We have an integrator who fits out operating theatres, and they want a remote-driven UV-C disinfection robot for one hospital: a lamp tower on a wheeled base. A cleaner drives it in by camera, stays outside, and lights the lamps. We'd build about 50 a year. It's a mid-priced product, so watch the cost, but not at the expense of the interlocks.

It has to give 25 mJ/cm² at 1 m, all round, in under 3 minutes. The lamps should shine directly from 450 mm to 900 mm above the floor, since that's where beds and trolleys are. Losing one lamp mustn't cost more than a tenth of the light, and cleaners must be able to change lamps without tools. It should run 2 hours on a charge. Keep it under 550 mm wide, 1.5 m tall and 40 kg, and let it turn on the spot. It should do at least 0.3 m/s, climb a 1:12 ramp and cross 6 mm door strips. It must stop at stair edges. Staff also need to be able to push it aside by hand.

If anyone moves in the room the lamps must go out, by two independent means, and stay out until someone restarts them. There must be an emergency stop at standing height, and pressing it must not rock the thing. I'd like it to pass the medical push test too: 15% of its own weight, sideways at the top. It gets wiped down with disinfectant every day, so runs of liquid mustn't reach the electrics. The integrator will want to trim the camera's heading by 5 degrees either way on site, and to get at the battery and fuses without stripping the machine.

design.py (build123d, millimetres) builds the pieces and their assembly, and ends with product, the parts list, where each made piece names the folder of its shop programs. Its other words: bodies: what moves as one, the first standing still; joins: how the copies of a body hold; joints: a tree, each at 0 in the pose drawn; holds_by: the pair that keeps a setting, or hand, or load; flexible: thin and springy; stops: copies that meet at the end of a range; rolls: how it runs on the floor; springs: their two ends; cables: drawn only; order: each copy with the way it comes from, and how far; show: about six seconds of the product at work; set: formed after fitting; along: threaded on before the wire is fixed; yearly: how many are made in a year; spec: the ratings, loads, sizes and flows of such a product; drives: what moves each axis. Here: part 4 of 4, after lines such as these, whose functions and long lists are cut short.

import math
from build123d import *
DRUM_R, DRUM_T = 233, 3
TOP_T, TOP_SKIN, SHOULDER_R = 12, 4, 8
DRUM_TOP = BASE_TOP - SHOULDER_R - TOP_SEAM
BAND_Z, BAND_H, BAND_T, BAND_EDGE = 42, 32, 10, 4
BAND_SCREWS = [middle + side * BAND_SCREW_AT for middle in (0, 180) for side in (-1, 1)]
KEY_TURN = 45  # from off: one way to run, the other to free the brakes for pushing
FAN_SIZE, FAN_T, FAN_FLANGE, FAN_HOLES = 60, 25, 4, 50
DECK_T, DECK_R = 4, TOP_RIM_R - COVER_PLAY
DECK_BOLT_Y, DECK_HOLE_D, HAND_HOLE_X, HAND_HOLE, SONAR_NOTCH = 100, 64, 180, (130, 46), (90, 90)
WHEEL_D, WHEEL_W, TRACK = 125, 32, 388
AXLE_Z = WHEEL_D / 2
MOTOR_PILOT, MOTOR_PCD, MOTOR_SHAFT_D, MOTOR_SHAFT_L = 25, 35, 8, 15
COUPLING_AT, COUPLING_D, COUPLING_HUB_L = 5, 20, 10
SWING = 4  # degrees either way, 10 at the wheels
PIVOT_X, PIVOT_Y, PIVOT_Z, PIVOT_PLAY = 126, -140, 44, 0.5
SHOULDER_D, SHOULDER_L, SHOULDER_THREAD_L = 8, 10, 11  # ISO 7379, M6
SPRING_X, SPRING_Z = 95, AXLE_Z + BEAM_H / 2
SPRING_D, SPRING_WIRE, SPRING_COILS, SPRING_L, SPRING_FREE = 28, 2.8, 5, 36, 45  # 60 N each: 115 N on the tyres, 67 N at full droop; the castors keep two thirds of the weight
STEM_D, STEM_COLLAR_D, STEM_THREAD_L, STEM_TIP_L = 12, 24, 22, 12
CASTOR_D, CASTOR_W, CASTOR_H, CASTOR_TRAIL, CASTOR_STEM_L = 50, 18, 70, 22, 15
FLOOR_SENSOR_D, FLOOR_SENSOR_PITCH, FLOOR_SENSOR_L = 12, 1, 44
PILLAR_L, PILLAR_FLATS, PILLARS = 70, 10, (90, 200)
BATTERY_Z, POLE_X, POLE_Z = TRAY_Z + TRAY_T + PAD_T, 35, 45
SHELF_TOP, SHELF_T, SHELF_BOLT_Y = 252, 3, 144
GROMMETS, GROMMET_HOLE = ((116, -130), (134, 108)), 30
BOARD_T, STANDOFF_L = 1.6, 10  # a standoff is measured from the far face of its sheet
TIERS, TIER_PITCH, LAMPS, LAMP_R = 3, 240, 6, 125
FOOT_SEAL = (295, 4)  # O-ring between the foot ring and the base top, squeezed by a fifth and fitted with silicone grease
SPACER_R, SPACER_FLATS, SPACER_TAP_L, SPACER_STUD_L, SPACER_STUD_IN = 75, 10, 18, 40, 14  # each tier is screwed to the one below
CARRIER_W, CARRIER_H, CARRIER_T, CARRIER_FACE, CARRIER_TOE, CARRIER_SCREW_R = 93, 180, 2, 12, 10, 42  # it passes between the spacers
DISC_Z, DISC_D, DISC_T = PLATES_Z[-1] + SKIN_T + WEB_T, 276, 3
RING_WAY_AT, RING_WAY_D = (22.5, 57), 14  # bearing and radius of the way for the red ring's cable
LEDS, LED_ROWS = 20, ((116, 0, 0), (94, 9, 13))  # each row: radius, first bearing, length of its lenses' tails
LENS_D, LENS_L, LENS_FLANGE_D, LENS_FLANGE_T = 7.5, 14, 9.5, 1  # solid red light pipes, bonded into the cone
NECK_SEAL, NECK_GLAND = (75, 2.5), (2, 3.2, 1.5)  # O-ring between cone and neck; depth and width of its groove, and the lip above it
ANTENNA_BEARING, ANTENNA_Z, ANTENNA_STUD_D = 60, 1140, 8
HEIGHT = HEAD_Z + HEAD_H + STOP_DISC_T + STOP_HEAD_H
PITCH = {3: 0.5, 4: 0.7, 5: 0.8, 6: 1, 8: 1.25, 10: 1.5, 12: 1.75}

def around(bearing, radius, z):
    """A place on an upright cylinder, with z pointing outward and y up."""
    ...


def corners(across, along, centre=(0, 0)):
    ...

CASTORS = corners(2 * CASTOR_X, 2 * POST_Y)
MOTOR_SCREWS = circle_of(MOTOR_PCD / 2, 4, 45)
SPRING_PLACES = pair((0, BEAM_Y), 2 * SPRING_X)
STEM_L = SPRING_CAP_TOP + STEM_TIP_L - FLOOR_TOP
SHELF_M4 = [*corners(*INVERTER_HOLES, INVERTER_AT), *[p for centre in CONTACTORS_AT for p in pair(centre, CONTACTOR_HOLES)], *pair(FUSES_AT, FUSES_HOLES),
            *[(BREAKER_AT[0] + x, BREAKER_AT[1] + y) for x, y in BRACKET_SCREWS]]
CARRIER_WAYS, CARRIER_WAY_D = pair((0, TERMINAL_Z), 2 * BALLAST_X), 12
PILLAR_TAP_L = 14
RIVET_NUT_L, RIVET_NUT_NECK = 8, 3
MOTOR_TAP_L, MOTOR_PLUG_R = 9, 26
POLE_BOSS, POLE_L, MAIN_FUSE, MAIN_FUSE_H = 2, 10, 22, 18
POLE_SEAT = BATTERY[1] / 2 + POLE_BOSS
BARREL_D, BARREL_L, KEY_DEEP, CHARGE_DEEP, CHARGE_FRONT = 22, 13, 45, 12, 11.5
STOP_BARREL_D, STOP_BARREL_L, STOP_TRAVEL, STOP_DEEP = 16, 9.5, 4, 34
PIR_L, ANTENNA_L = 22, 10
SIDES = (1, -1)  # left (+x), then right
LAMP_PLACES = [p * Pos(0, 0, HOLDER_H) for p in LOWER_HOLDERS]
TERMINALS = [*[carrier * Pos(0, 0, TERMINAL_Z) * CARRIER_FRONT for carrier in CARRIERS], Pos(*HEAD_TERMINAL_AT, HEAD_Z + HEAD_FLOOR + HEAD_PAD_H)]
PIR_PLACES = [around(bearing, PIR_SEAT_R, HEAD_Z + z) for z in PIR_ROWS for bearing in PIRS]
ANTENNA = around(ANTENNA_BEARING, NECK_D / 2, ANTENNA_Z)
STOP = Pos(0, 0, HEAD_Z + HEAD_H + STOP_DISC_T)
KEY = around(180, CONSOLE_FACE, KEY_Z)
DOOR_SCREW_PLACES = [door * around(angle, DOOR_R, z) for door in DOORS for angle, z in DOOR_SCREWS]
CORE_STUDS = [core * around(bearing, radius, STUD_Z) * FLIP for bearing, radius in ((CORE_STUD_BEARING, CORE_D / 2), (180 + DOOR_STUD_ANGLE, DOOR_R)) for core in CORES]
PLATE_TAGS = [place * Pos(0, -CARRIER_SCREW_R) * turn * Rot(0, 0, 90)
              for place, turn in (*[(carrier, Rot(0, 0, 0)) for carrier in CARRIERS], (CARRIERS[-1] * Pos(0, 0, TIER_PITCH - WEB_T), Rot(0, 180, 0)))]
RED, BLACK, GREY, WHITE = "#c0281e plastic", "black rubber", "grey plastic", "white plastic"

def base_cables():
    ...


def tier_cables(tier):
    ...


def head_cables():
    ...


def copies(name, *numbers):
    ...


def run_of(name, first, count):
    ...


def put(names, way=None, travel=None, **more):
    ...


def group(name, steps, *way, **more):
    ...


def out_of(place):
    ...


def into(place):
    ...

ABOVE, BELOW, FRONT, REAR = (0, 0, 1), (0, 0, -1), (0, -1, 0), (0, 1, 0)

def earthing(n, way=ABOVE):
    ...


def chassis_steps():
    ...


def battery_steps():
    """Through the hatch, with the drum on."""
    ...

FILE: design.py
def cover_steps():
    """Drum and top pass over the finished tower; only the console comes off for the battery and the fuses."""
    top = HEIGHT
    return [
        *group("drum", [
            put("Drum-1"), *[put(f"{name}-{k + 1}", (side, 0, 0), 110) for name in ("Side step", "Side panel", "Side slot hood") for k, side in enumerate(SIDES)],
            put("Front slot hood-1", FRONT, 110),
            *group("front", [put("Front bezel-1"), put("Dark panel-1", FRONT, 20), put("Sonar-1", REAR, 20), put(copies("Sonar screw", 1, 2), REAR, 10)], FRONT, 30)], ABOVE, top),
        put("Band-1", FRONT, 250), put("Band-2", REAR, 250), *[put(f"Band screw-{k + 1}", out_of(around(bearing, 0, 0)), 24) for k, bearing in enumerate(BAND_SCREWS)],
        *battery_steps(),
        *group("console", [
            put("Console-1"), put("Display window-1", REAR, 50), put(["Key switch body-1", "Key switch key-1"], REAR, 60),
            put("Key switch nut-1", FRONT, 20), put("Key switch contacts-1", FRONT, 10), put("Sonar-2", FRONT, 20), put(copies("Sonar screw", 3, 4), FRONT, 10),
            put("Charge socket-1", FRONT, 20), put("Charge socket nut-1", REAR, 14),
            put(["Display-1", "Fan-1"], FRONT, 50), put(run_of("Display screw", 1, 4), FRONT, 10), put(run_of("Fan screw", 1, 4), REAR, 20),
            *[put(f"Fan nut-{k + 1}", path=[[0, -10, 0], [-x, 0, 0]]) for k, (x, _) in enumerate(corners(FAN_HOLES, FAN_HOLES))]], REAR, 100),
        put(run_of("Console screw", 1, 4), REAR, 20), put("Base top-1", ABOVE, top - DRUM_TOP + TOP_T), put(run_of("Top screw", 1, 4), ABOVE, 14)]


def plate_steps(k):
    """A plate is wired and tested on the bench: its holders' flying leads are laid between the spokes before it is closed, and end in a plug for each skin."""
    steps = [put(f"Plate web-{k + 1}"), *earthing(k + 3, out_of(PLATE_TAGS[k]))]
    for skin, first, way in ((2 * k + 1, k * LAMPS + 1, ABOVE), (2 * k, (TIERS + k - 1) * LAMPS + 1, BELOW)):
        if 1 <= skin <= 2 * TIERS:
            steps += [put(f"Plate skin-{skin}", way, 10), put(f"Edge trim-{skin}", way, 10), put(run_of("Lamp holder", first, LAMPS), way, 12), put(run_of("Holder screw", first, LAMPS), way, 12)]
    return group(f"plate {k + 1}", steps, ABOVE, 30)


def stud_steps(k):
    return [put(f"Core stud-{k + 1}", into(CORE_STUDS[k]), 12), *[put(name, out_of(CORE_STUDS[k]), 12) for name in (f"Earth tag-{k + 7}", f"Earth washer-{k + 7}", f"Core stud nut-{k + 1}")]]


def door_steps():
    doors = [step for k in range(TIERS) for step in group(f"door {k + 1}", [put(f"Core door-{k + 1}"), put(f"Door seal-{k + 1}", FRONT, 10), *stud_steps(TIERS + k)], REAR, 120)]
    return doors + [put(f"Door screw-{k + 1}", out_of(place), 10) for k, place in enumerate(DOOR_SCREW_PLACES)]


def tower_steps():
    steps = [put("Foot ring-1", ABOVE, 20), put("Foot seal-1", ABOVE, 20)]
    for k in range(TIERS):
        front, back = out_of(TERMINALS[k]), into(TERMINALS[k])
        steps += [
            *plate_steps(k),
            *[step for n in range(4 * k + 1, 4 * k + 5) for step in group(f"spacer {n}", [put(f"Spacer-{n}"), put(f"Spacer stud-{n}", BELOW, 18)], ABOVE, 30)],
            *group(f"ballasts {k + 1}", [
                put(f"Ballast carrier-{k + 1}"), put(run_of("Carrier nut", 8 * k + 1, 4), back, 6), put(run_of("Carrier nut", 8 * k + 5, 4) + run_of("Carrier grommet", 2 * k + 1, 2), front, 10),
                put([f"Ballast-{3 * k + 1}", f"Terminal block-{k + 1}", f"Lamp socket-{k + 1}"], front, 30), put(run_of("Ballast", 3 * k + 2, 2), back, 30),
                put([*run_of("Ballast screw", 6 * k + 1, 2), *copies("Terminal screw", k + 1, TIERS + k + 1)], front, 30), put(run_of("Ballast screw", 6 * k + 3, 4), back, 30)], ABOVE, TIER_PITCH),
            put(run_of("Carrier screw", 2 * k + 1, 2), ABOVE, 14), put(f"Trunk tie-{k + 1}", in_place="tied"),
            *group(f"core {k + 1}", [put(f"Mirror core-{k + 1}"), *stud_steps(k),
                                     *[put(f"Door nut-{n + 1}", into(DOOR_SCREW_PLACES[n]), 6) for n in range(4 * k, 4 * k + 4)]], ABOVE, TIER_PITCH),
            put(f"Core gasket-{k + 1}", ABOVE, 10)]
    return steps + [
        *plate_steps(TIERS),
        *group("neck", [put("Top disc-1"), put(run_of("Standoff", 6, 4) + run_of("Cone nut", 1, 4), BELOW, 12), put(["Disc grommet-1", "Cable grommet-3"], ABOVE, 10),
                        put("Neck-1", ABOVE, 10), put(run_of("Neck screw", 1, 4), BELOW, 16)], ABOVE, 20),
        put(run_of("Disc screw", 1, 4), ABOVE, 30),
        put("Ring board-1", ABOVE, 95), put(run_of("Board screw", 6, 4), ABOVE, 10),
        *group("cone", [put("Cone-1"), put(run_of("LED lens", 1, LEDS) + run_of("Long LED lens", 1, LEDS), BELOW, 45), put("Neck seal-1", ABOVE, 10)], ABOVE, 100),
        put(run_of("Cone screw", 1, 4), ABOVE, 50),
        put("Antenna-1", out_of(ANTENNA), 16), put(run_of("Clear stay", 1, 3), ABOVE, 12)]


def head_steps():
    sensors = [step for k, place in enumerate(PIR_PLACES) for step in (put(f"Motion sensor-{k + 1}", out_of(place), 30), put(f"Motion sensor nut-{k + 1}", into(place), 22))]
    return [
        *group("head", [
            put("Head body-1"), put(run_of("Lid insert", 1, 4), ABOVE, 8), *sensors, put("Camera-1", FRONT, 45), put(copies("Camera screw", 1, 2), FRONT, 14),
            put("Pilot lamp-1", REAR, 12), put(["Video transmitter-1", "Terminal block-4"], ABOVE, 180), put(run_of("Head screw", 1, 3), ABOVE, 35),
            put("Head window-1", FRONT, 30)], ABOVE, 20),
        put(run_of("Neck washer", 1, 4), ABOVE, 170), put(run_of("Neck screw", 5, 4), ABOVE, 16), put("Lid seal-1", ABOVE, 12),
        *group("lid", [
            put("Head lid-1"), put("Stop button disc-1", ABOVE, 10), put(["Stop button body-1", "Stop button head-1"], ABOVE, 20),
            put("Stop button nut-1", BELOW, 12), put("Stop button contacts-1", BELOW, 10)], ABOVE, 50),
        put(run_of("Lid screw", 1, 4), ABOVE, 14)]


def lamp_steps():
    return [put([f"UV lamp-{k + 1}", *run_of("UV lamp cap", 2 * k + 1, 2)], tuple(place.x_axis.direction), 120, turn={"at": tuple(place.position), "axis": ABOVE, "angle": 90})
            for k, place in enumerate(LAMP_PLACES)]


# ---------------------------------------------------------------- product

def made(name, material, finish, **more):
    return {name: {"folder": name.lower().replace(" ", "_"), "material": material, "finish": finish, **more}}


def unit(bought, material, finish, grams, *threads):
    return {"bought": bought, "material": material, "finish": finish, "grams": grams} | ({"threads": list(threads)} if threads else {})


def thread(male, d, start, end, pitch=None):
    return {"male": male, "d": d, "pitch": pitch or PITCH[d], "from": start, "to": end}


def on_axis(male, d, start, end, pitch=None):
    return thread(male, d, [0, 0, start], [0, 0, end], pitch)


def standard(size, *names, **more):
    return {name: {"bought": size, **more} for name in names}


def turning_parts(n):
    names = ("Motor shaft", "Coupling motor hub", "Coupling spider", "Coupling axle hub", "Axle", "Bearing sleeve", "Circlip", "Wheel key", "Wheel hub", "Tyre", "Wheel washer", "Wheel screw")
    return [f"{name}-{n}" for name in names] + run_of("Set screw", 2 * n - 1, 2) + run_of("Bearing inner ring", 2 * n - 1, 2)


def carried_parts(n):
    names = ("Drive seat", "Cradle arm", "Pivot bush", "Drive housing", "Gear motor", "Bearing cap")
    return [*[f"{name}-{n}" for name in names], *[copy for name, count in (("Spring pin", 2), ("Bearing outer ring", 2), ("Housing screw", 4), ("Motor screw", 4))
                                                  for copy in run_of(name, count * (n - 1) + 1, count)]]


STEEL, ALLOY, SHEET_ALLOY = "mild steel S235", "aluminium 6061-T6", "aluminium 5052-H32"
WHITE_PAINT, FRAME_PAINT, TINT = "#f1edf0 paint", "dark grey paint", "#1b1918 plastic"
MOTOR = "planetary gear motor 42 mm, 24 V 35 W, 50:1, 60 rpm, 3 N m, Hall encoder, spring brake 0.1 N m 24 V 4 W"
COUPLING = "jaw coupling 20 x 30, bores 8 and 10, 5 N m"
CASTOR = "swivel castor, stem or bolt hole 50 x 18, M10 x 15, 40 kg"
STOP_BUTTON = "16 mm emergency stop switch with 30 mm mushroom, twist to release, 2 NC, 1.5 A, trips at 20 N, IP65 with its panel seal"
KEY_SWITCH = "panel key switch 22 mm, 3 positions, maintained, 2 NO, 10 A"
BREAKER_ENCLOSURE = "two-module DIN-rail enclosure 130 x 45 x 57, with 35 mm rail, cover and two M12 cable glands"
CHARGE_SOCKET = "GX16 charging socket, 3 female contacts, 125 V 7 A"
UV_LAMP = "UV-C lamp T5 6 W, G5, 212 mm"
MOTION_SENSOR = "passive infrared motion sensor 5 V, NC contact 30 V 0.1 A, 120 degrees, 7 m, M24 panel mount"
HUB_THREAD = thread(False, 4, [0, MOTOR_SHAFT_D / 2, -COUPLING_HUB_L / 2], [0, COUPLING_D / 2, -COUPLING_HUB_L / 2])
WHEELS = ("left wheel", "right wheel")

product = {
    "name": "UV-C disinfection robot",
    "yearly": 50,
    "pieces": {
        **made("Floor plate", STEEL, FRAME_PAINT), **made("Post", STEEL, FRAME_PAINT), **made("Rail", STEEL, FRAME_PAINT), **made("Rail sleeve", STEEL, "zinc steel"),
        **made("Castor bridge", STEEL, FRAME_PAINT), **made("Shelf lug", STEEL, FRAME_PAINT), **made("Pivot lug", STEEL, FRAME_PAINT), **made("Deck", ALLOY, "aluminium"),
        **made("Cradle beam", STEEL, FRAME_PAINT), **made("Cradle arm", STEEL, FRAME_PAINT), **made("Drive seat", STEEL, FRAME_PAINT),
        **made("Spring stem", STEEL, FRAME_PAINT, threads=[on_axis(True, 8, STEM_L - STEM_THREAD_L, STEM_L)]),
        **made("Drive housing", ALLOY, "aluminium"), **made("Axle", "steel C45", "blackened steel"), **made("Bearing sleeve", "stainless steel 303", "steel"),
        **made("Bearing cap", STEEL, "zinc steel"), **made("Wheel hub", ALLOY, "aluminium"), **made("Tyre", "rubber NR", "dark grey rubber"),
        **made("Wheel guard", SHEET_ALLOY, "aluminium"), **made("Spring cap", "acetal (POM)", "black plastic"), **made("Cradle spring", "stainless steel 304", "steel"),
        **made("Battery tray", STEEL, FRAME_PAINT), **made("Battery pad", "rubber EPDM", "black rubber"), **made("Shelf", SHEET_ALLOY, "aluminium"),
        **made("Controller", "FR4", "green"), **made("Ring board", "FR4", "white"),
        **made("Drum", "ABS", WHITE_PAINT), **made("Band", "aluminium 6063-T6", WHITE_PAINT), **made("Base top", "ABS", WHITE_PAINT),
        **made("Side step", "ABS", WHITE_PAINT), **made("Side panel", "ABS", WHITE_PAINT),
        **made("Front slot hood", "PA12", WHITE_PAINT), **made("Side slot hood", "PA12", WHITE_PAINT),
        **made("Front bezel", "PA12", WHITE_PAINT), **made("Dark panel", "PC", TINT), **made("Console", "PA12", WHITE_PAINT), **made("Display window", "PC", "clear"),
        **made("Foot ring", ALLOY, "black paint"), **made("Plate web", ALLOY, "black paint"), **made("Plate skin", SHEET_ALLOY, WHITE_PAINT),
        **made("Mirror core", SHEET_ALLOY, "polished aluminium"), **made("Core door", SHEET_ALLOY, "polished aluminium"), **made("Core gasket", "foam", "white foam"), **made("Door seal", "foam", "white foam"),
        **made("Spacer", ALLOY, "aluminium"), **made("Ballast carrier", SHEET_ALLOY, "aluminium"),
        **made("Top disc", ALLOY, "aluminium"), **made("Neck", ALLOY, "black paint"), **made("Cone", "PA12", WHITE_PAINT), **made("Clear stay", "acrylic", "clear"),
        **made("Head body", "PA12", WHITE_PAINT), **made("Head lid", "PA12", WHITE_PAINT), **made("Lid seal", "rubber EPDM", "black rubber"), **made("Head window", "PC", TINT), **made("Breaker bracket", SHEET_ALLOY, "aluminium"),
        "Gear motor": unit(MOTOR, "steel", "grey zinc steel", 770, *[thread(False, 4, [*p, 0], [*p, -MOTOR_TAP_L]) for p in MOTOR_SCREWS]),
        "Motor shaft": unit(MOTOR, "steel C45", "steel", 9),
        "Coupling motor hub": unit(COUPLING, "aluminium", "aluminium", 9, HUB_THREAD),
        "Coupling axle hub": unit(COUPLING, "aluminium", "aluminium", 8, HUB_THREAD),
        "Coupling spider": unit(COUPLING, "TPU", RED, 2),
        "Circlip": unit("retaining ring DIN 471 for a 12 mm shaft", "spring steel", "blackened spring steel", 0.5),
        "Spring pin": unit("slotted spring pin ISO 8752 3 x 10, heavy duty, 6.32 kN", "spring steel", "blackened spring steel", 0.3),
        "Rivet nut": unit("blind rivet nut M4, flat head, sheet 0.5-3, steel", "zinc steel", "zinc steel", 1.4, on_axis(False, 4, -RIVET_NUT_NECK, -RIVET_NUT_L)) | {"set": True},
        "Wheel key": unit("parallel key DIN6885 A 4 x 4 x 14, steel C45", "steel C45", "bright steel", 1.7),
        "Wheel washer": unit("large or penny washer M5, 20 x 1.5, zinc steel", "steel", "zinc steel", 3.4),
        "Pivot screw": unit("shoulder screw 8 x 10, M6, ISO 7379, 12.9", "alloy steel 12.9", "blackened steel", 11.1, on_axis(True, 6, -2.6, -SHOULDER_THREAD_L)),
        "Pivot bush": unit("flanged plain bush 8 x 10 x 7.5, flange 15, plastic", "filled pa6 with solid lubricant", "dark grey plastic", 0.45),
        "Floor sensor": unit("optical distance switch M12, 100 mm, background suppression, 10 to 30 V, NPN", "brass", "nickel", 22, on_axis(True, FLOOR_SENSOR_D, 0, FLOOR_SENSOR_L, FLOOR_SENSOR_PITCH)),
        "Castor head": unit(CASTOR, "zinc steel", "zinc steel", 37, on_axis(True, 10, 0, CASTOR_STEM_L)),
        "Castor fork": unit(CASTOR, "zinc steel", "zinc steel", 57),
        "Castor wheel": unit(CASTOR, "rubber", "dark grey rubber", 32),
        "Tray pillar": unit("brass hexagon pillar, 70 long, 10 across flats, tapped M6 at both ends", "brass", "brass", 44, on_axis(False, 6, 0, PILLAR_TAP_L), on_axis(False, 6, PILLAR_L - PILLAR_TAP_L, PILLAR_L)),
        "Battery": unit("LiFePO4 battery 25.6 V 20 Ah, end terminals, with protection circuit and thermistor", "ABS", "#24508c plastic", 5500,
                        *[thread(True, 6, [x, POLE_SEAT, POLE_Z], [x, POLE_SEAT + POLE_L, POLE_Z]) for x in (-POLE_X, POLE_X)]),
        "Main fuse": unit("battery terminal fuse 25 A 58 V, M6, with its cover", "PA6", RED, 35, on_axis(False, 6, 0, POLE_L + 2)),  # fuse, lug, nut and cover as one block
        "Battery isolator": unit("battery terminal isolator 100 A 48 V, M6, with its knob and cover", "PA6", "green plastic", 70, on_axis(False, 6, 0, POLE_L + 2)),  # likewise
        "Battery strap": unit("hook-and-loop cinch strap 25 x 1000", "fabric", "black fabric", 33) | {"flexible": True},
        **{name: unit("nylon cable tie, 3.6 wide", "PA6", "black plastic", 0.4) | {"flexible": True} for name in ("Motor cable tie", "Sensor cable tie", "Trunk tie")},
        **{name: unit(f"nylon snap-in grommet for a {hole} mm hole in {sheet} mm sheet", "PA6", "black plastic", grams) for name, hole, sheet, grams in (
            ("Cable grommet", GROMMET_HOLE, SHELF_T, 1.2), ("Deck grommet", DECK_HOLE_D, DECK_T, 2.5), ("Carrier grommet", CARRIER_WAY_D, CARRIER_T, 0.4), ("Disc grommet", RING_WAY_D, DISC_T, 0.5))},
        "Inverter": unit("sine inverter 24 V to 230 V 300 W, with remote input, output-on status contact and overload cut-out, neutral bonded to its case", "aluminium", "#2f63b0 paint", 900),
        "Contactor": unit("DC contactor 40 A, coil 24 V 2 W, with auxiliary contact", "PA6", "black plastic", 130),
        "Fuse block": unit("blade fuse block with negative bus, fuses 15 A, 7.5 A and 3 A", "PA6", "black plastic", 110),
        "Mains breaker": unit("two-pole breaker 230 V 2 A with 10 mA residual-current trip (RCBO), for a 35 mm DIN rail, 85 x 36 x 70", "PA6", "white plastic", 200),
        "Breaker box": unit(BREAKER_ENCLOSURE, "ABS V0", "grey plastic", 50),
        "Breaker cover": unit(BREAKER_ENCLOSURE, "ABS V0", "grey plastic", 21),
        "Radio receiver": unit("radio receiver 2.4 GHz, 5 V, serial", "ABS", "grey plastic", 20),
        "Earth tag": unit("earth ring tag M4 for wire to 1.5 mm2", "copper", "tin", 0.6),
        "Earth washer": unit("split lock washer DIN 127 B for M4", "spring steel", "zinc steel", 0.2),
        "Sonar": unit("ultrasonic distance sensor HC-SR04, 5 V", "FR4", "aluminium", 9),
        "Stop button disc": unit("yellow disc 45 mm for a 16 mm emergency stop, blank", "PC", "#f2c200 plastic", 0.8),
        "Stop button body": unit(STOP_BUTTON, "PA6", "#f2c200 plastic", 5, on_axis(True, STOP_BARREL_D, 0, -STOP_BARREL_L, 1)),
        "Stop button head": unit(STOP_BUTTON, "PA6", "red plastic", 6),
        "Stop button nut": unit(STOP_BUTTON, "PA6", "grey plastic", 1.5, on_axis(False, STOP_BARREL_D, 0, -4, 1)),
        "Stop button contacts": unit(STOP_BUTTON, "PA6", "grey plastic", 5),
        "Key switch body": unit(KEY_SWITCH, "zinc", "chrome", 30, on_axis(True, BARREL_D, 0, -BARREL_L, 1.5)),
        "Key switch key": unit(KEY_SWITCH, "brass", "nickel", 18),
        "Key switch nut": unit(KEY_SWITCH, "PA6", "grey plastic", 4, on_axis(False, BARREL_D, 0, -6, 1.5)),
        "Key switch contacts": unit(KEY_SWITCH, "PA6", "grey plastic", 20),
        "Charge socket": unit(CHARGE_SOCKET, "zinc", "nickel", 14, on_axis(True, 16, 0, CHARGE_FRONT, 1)),
        "Charge socket nut": unit(CHARGE_SOCKET, "brass", "nickel", 1.4, on_axis(False, 16, 0, 2, 1)),
        "Display": unit("LCD module with I2C backpack 1602, 16 x 2, 80 x 36, 5 V", "FR4", "#20407a plastic", 35),
        "Fan": unit("axial fan 60 x 60 x 25, 24 V 2 W, 38 m3/h", "PBT", "black plastic", 60),
        "Lamp holder": unit("G5 lamp holder 250 V 2 A, quarter turn, with spring contacts and flying leads", "ceramic", "white plastic", 7),
        "Ballast": unit("electronic ballast 230 V, 2 x 6 W T5", "PC", "white plastic", 85),
        "Terminal block": unit("plug-in terminal block 250 V 10 A, keyed, covered", "PA6", "#e07020 plastic", 14),
        "Lamp socket": unit("socket block 600 V 3 A with two keyed 12-way plugs, covered", "PA6", "white plastic", 26),
        "Edge trim": unit("nylon angle edge strip for 1 mm sheet, 390 long", "PA6", "white plastic", 3) | {"flexible": True},
        **{name: unit(f"flanged light pipe {LENS_D} x {LENS_L + LENS_FLANGE_T + row[2]}, domed, red", "PC", "#ff3018 plastic", grams)
           for name, row, grams in zip(("LED lens", "Long LED lens"), LED_ROWS, (0.8, 1.5))},
        "UV lamp": unit(UV_LAMP, "glass", "#5fe6ff plastic", 20),
        "UV lamp cap": unit(UV_LAMP, "aluminium", "aluminium", 2),
        "Antenna": unit("radio antenna 2.4 GHz, M8 stud mount", "ABS", "black plastic", 10, on_axis(True, ANTENNA_STUD_D, 0, -ANTENNA_L)),
        "Motion sensor": unit(MOTION_SENSOR, "HDPE", "#dcd4d8 plastic", 16, on_axis(True, 24, 0, -PIR_L, 1.5)),
        "Motion sensor nut": unit(MOTION_SENSOR, "PA6", "white plastic", 2, on_axis(False, 24, 0, 4, 1.5)),
        "Camera": unit("board camera 38 x 38, wide-angle lens, 9 to 30 V 1 W", "FR4", "black plastic", 22),
        "Video transmitter": unit("video transmitter 5.8 GHz, 9 to 30 V 2 W", "ABS", "grey plastic", 25),
        **standard("LED 5", "Pilot lamp", finish="#ff3018 plastic"),
        **standard("BEARING 6001", "Bearing inner ring", "Bearing outer ring"),
        # The set, motor, wheel, housing, pillar and pivot screws, the castors' nuts and the studs in the spacers' feet go in with thread locker, which is not listed as a join
        **standard("ISO4026 M4x5", "Set screw"), **standard("ISO4762 M4x70", "Motor screw"), **standard("ISO7380 M5x12", "Wheel screw"),
        **standard("ISO7380 M6x16", "Housing screw"), **standard("ISO7380 M6x12", "Pillar screw"), **standard("ISO7380 M4x12", "Neck screw", "Console screw"),
        **standard("ISO7380 M3x6", "Board screw", "Ballast screw", "Terminal screw", "Door screw"), **standard("ISO7380 M3x8", "Radio screw"), **standard("ISO7380 M3x10", "Holder screw"),
        **standard("ISO7380 M4x6", "Guard screw"), **standard("ISO7380 M4x8", "Shelf screw", "Earth screw", "Breaker box screw"), **standard("ISO7380 M4x10", "Carrier screw"),
        **standard("ISO7380 M4x16", "Fan screw"), **standard("ISO7380 M5x10", "Shelf bolt"), **standard("ISO7380 M6x25", "Disc screw"), **standard("ISO7380 M6x40", "Deck bolt"),
        **standard("ISO10642 M3x10", "Lid screw", finish=WHITE_PAINT), **standard("ISO10642 M4x10", "Top screw", finish=WHITE_PAINT), **standard("ISO10642 M4x20", "Band screw", finish=WHITE_PAINT),
        **standard("ISO10642 M4x45", "Cone screw", finish=WHITE_PAINT), **standard("ORING {}x{}".format(*FOOT_SEAL), "Foot seal"), **standard("ORING {}x{}".format(*NECK_SEAL), "Neck seal"),
        **standard("TAPPING 2.2x6.5", "Sonar screw", "Display screw"), **standard("TAPPING 2.2x9.5", "Camera screw"), **standard("TAPPING 2.9x9.5", "Head screw", "Breaker cover screw"),
        **standard("ISO4032 M4", "Core stud nut"), **standard("ISO4032 M10", "Castor nut"), **standard("ISO4035 M12x1", "Floor sensor nut"), **standard("ISO7089 M4", "Neck washer"),
        **standard("ISO10511 M4", "Fan nut"), **standard("ISO7040 M6", "Deck nut"), **standard("ISO7040 M8", "Spring nut"),
        **standard("CLINCH M3", "Radio nut", "Carrier nut", "Door nut"), **standard("CLINCH M4", "Equipment nut", "Bracket nut", "Top nut", "Cone nut"), **standard("CLINCH M5", "Shelf nut"), **standard("CLINCH M6", "Tower nut"),
        **standard(f"STANDOFF M3x{STANDOFF_L}", "Standoff"), **standard("STUD M4x10", "Core stud"), **standard("INSERT M3x4", "Lid insert"), **standard(f"ROD M6x{SPACER_STUD_L}", "Spacer stud"),
    },
    "bodies": {
        "frame": ["Floor plate-1"],
        "cradle": ["Cradle beam-1", *carried_parts(1), *carried_parts(2)],
        **{wheel: turning_parts(k + 1) for k, wheel in enumerate(WHEELS)},
        **{f"fork {n}": [f"Castor fork-{n}"] for n in (1, 2, 3, 4)},
        **{f"castor wheel {n}": [f"Castor wheel-{n}"] for n in (1, 2, 3, 4)},
        "stop head": ["Stop button head-1"],
        "key": ["Key switch key-1"],
    },
    "joins": [
        *[[f"{name}-{n}", "Floor plate-1", "weld"] for name in ("Castor bridge", "Pivot lug", "Spring stem") for n in (1, 2)],  # MIG fillets, in a jig
        *[[f"Post-{k + 1}", name, "weld"] for k in range(4) for name in (f"Castor bridge-{k // 2 + 1}", f"Rail-{k % 2 + 1}", f"Shelf lug-{k + 1}")],
        *[[f"{name}-{n}", "Cradle beam-1", "weld"] for name in ("Drive seat", "Cradle arm") for n in (1, 2)],
        *[[f"Pivot bush-{n}", f"Cradle arm-{n}", "press"] for n in (1, 2)],
        *[[f"Rivet nut-{k + 1}", f"Post-{k % 2 + 3}", "crimp"] for k in range(4)],
        *[[f"Spring pin-{k + 1}", f"Drive housing-{k // 2 + 1}", "press"] for k in range(4)],  # up to 3.5 across when free
        *[[f"Bearing inner ring-{k + 1}", f"Axle-{k // 2 + 1}", "press"] for k in range(4)],  # ground k6 seat, between the collar and the circlip
        *[[f"Circlip-{n}", f"Axle-{n}", "snap"] for n in (1, 2)],
        *[[f"Tyre-{n}", f"Wheel hub-{n}", "overmould"] for n in (1, 2)],  # vulcanised on the primed rim
        *[["Battery strap-1", held, "tie"] for held in ("Battery-1", "Battery tray-1")],  # cinched through a loop and closed on hooks
        ["Motor cable tie-1", "Floor plate-1", "tie"], *[[f"Trunk tie-{n}", f"Ballast carrier-{n}", "tie"] for n in (1, 2, 3)],

        *[[f"Sensor cable tie-{n}", f"Tray pillar-{n}", "tie"] for n in (1, 2, 3, 4)],
        ["Mains breaker-1", "Breaker box-1", "snap"],  # on the DIN rail; its sprung catch is drawn as part of it
        # Nuts, standoffs and studs are clinched: the sheet flows into a groove under their knurl
        *[[name, "Shelf-1", "press"] for name in run_of("Shelf nut", 1, 4) + run_of("Equipment nut", 1, len(SHELF_M4) + 1) + copies("Radio nut", 1, 2) + run_of("Standoff", 1, 5)],
        *[[name, "Breaker bracket-1", "press"] for name in copies("Bracket nut", 1, 2)],
        *[[name, "Deck-1", "press"] for name in run_of("Top nut", 1, 4) + run_of("Tower nut", 1, 4)],
        *[[name, "Top disc-1", "press"] for name in run_of("Cone nut", 1, 4) + run_of("Standoff", 6, 4)],
        *[[name, f"Ballast carrier-{k + 1}", "press"] for k in range(TIERS) for name in run_of("Carrier nut", 8 * k + 1, 8)],
        *[[name, f"Mirror core-{k + 1}", "press"] for k in range(TIERS) for name in (f"Core stud-{k + 1}", *run_of("Door nut", 4 * k + 1, 4))],
        *[[f"Core stud-{TIERS + n}", f"Core door-{n}", "press"] for n in (1, 2, 3)],
        *[[name, "Head body-1", "press"] for name in run_of("Lid insert", 1, 4)],  # knurled, and melted in
        *[[name, "Shelf-1", "snap"] for name in copies("Cable grommet", 1, 2)], ["Deck grommet-1", "Deck-1", "snap"],
        *[[name, "Top disc-1", "snap"] for name in ("Cable grommet-3", "Disc grommet-1")],
        *[[f"Carrier grommet-{k + 1}", f"Ballast carrier-{k // 2 + 1}", "snap"] for k in range(2 * TIERS)],
        *[[name, "Drum-1", "glue"] for name in ("Side step-1", "Side step-2", "Front bezel-1", "Front slot hood-1", "Side slot hood-1", "Side slot hood-2")],
        *[[f"Side panel-{n}", f"Side step-{n}", "glue"] for n in (1, 2)],
        ["Dark panel-1", "Front bezel-1", "glue"], ["Head window-1", "Head body-1", "glue"], ["Pilot lamp-1", "Head body-1", "glue"],
        ["Stop button disc-1", "Head lid-1", "glue"], *[[f"Door seal-{n}", f"Core door-{n}", "glue"] for n in (1, 2, 3)],
        ["Display window-1", "Console-1", "glue"], *[[f"Edge trim-{k + 1}", f"Plate skin-{k + 1}", "glue"] for k in range(2 * TIERS)],
        *[[name, "Cone-1", "glue"] for name in run_of("Clear stay", 1, 3) + run_of("LED lens", 1, LEDS) + run_of("Long LED lens", 1, LEDS)],
        # A tube has no join: its pins are shut in by the holders, whose spring contacts keep the quarter turn
    ],
    "joints": [
        {"name": "swing", "type": "hinge", "on": "frame", "moves": "cradle", "at": [0, PIVOT_Y, PIVOT_Z], "axis": [1, 0, 0], "range": [-SWING, SWING]},  # the wheels drop only where a sill or ramp lifts the castors
        *[{"name": wheel, "type": "hinge", "on": "cradle", "moves": wheel, "at": [side * TRACK / 2, 0, AXLE_Z], "axis": [1, 0, 0]} for wheel, side in zip(WHEELS, SIDES)],
        *[{"name": f"swivel {k + 1}", "type": "hinge", "on": "frame", "moves": f"fork {k + 1}", "at": [*p, CASTOR_H], "axis": ABOVE} for k, p in enumerate(CASTORS)],
        *[{"name": f"castor wheel {k + 1}", "type": "hinge", "on": f"fork {k + 1}", "moves": f"castor wheel {k + 1}", "at": [x, y + CASTOR_TRAIL, CASTOR_D / 2], "axis": [1, 0, 0]} for k, (x, y) in enumerate(CASTORS)],
        {"name": "stop", "type": "slide", "on": "frame", "moves": "stop head", "at": tuple(STOP.position), "axis": BELOW, "range": [0, STOP_TRAVEL], "holds_by": ["Stop button head-1", "Stop button body-1"]},  # it latches, and a twist that has no joint here lets it go
        {"name": "key", "type": "hinge", "on": "frame", "moves": "key", "at": tuple(KEY.position), "axis": REAR, "range": [-KEY_TURN, KEY_TURN], "holds_by": ["Key switch key-1", "Key switch body-1"]},
    ],
    "stops": [{"joint": "swing", "at": angle, "between": ["Cradle beam-1", f"{name}-{n}"]} for angle, name in ((SWING, "Spring cap"), (-SWING, "Spring stem")) for n in (1, 2)],
    "springs": [{"copy": f"Cradle spring-{k + 1}", "from": ["cradle", [*p, SPRING_Z]], "to": ["frame", [*p, SPRING_Z + SPRING_L]]} for k, p in enumerate(SPRING_PLACES)],
    "drives": [{"joint": wheel, "by": [f"Gear motor-{k + 1}", f"Motor shaft-{k + 1}"], "rated": 3, "peak": 4.5, "speed": 360, "brake": True} for k, wheel in enumerate(WHEELS)],
    "rolls": {"along": FRONT, "wheels": [*[[wheel, f"Tyre-{k + 1}"] for k, wheel in enumerate(WHEELS)], *[[f"castor wheel {n}", f"Castor wheel-{n}"] for n in (1, 2, 3, 4)]]},
    "cables": [*base_cables(), *[cable for tier in range(TIERS) for cable in tier_cables(tier)], *head_cables()],
    "order": [*chassis_steps(), *tower_steps(), *door_steps(), *head_steps(), *cover_steps(), *lamp_steps()],
    "show": [
        {"move": {"key": -KEY_TURN}, "seconds": 0.4},
        {"move": {"roll": 600}, "seconds": 1.9},
        {"light": True, "seconds": 1.5},
        {"move": {"roll": 500, **{f"swivel {n}": 180 for n in (1, 2, 3, 4)}}, "seconds": 0.7},
        {"move": {"roll": 0}, "seconds": 1.6},
        {"light": True, "seconds": 1},
    ],
    "spec": {
        "size": [2 * (DRUM_R + BAND_T), None, HEIGHT],
        "grams": 33000,
        "volts": 25.6, "watts": 170, "run_hours": 2,
    },
}
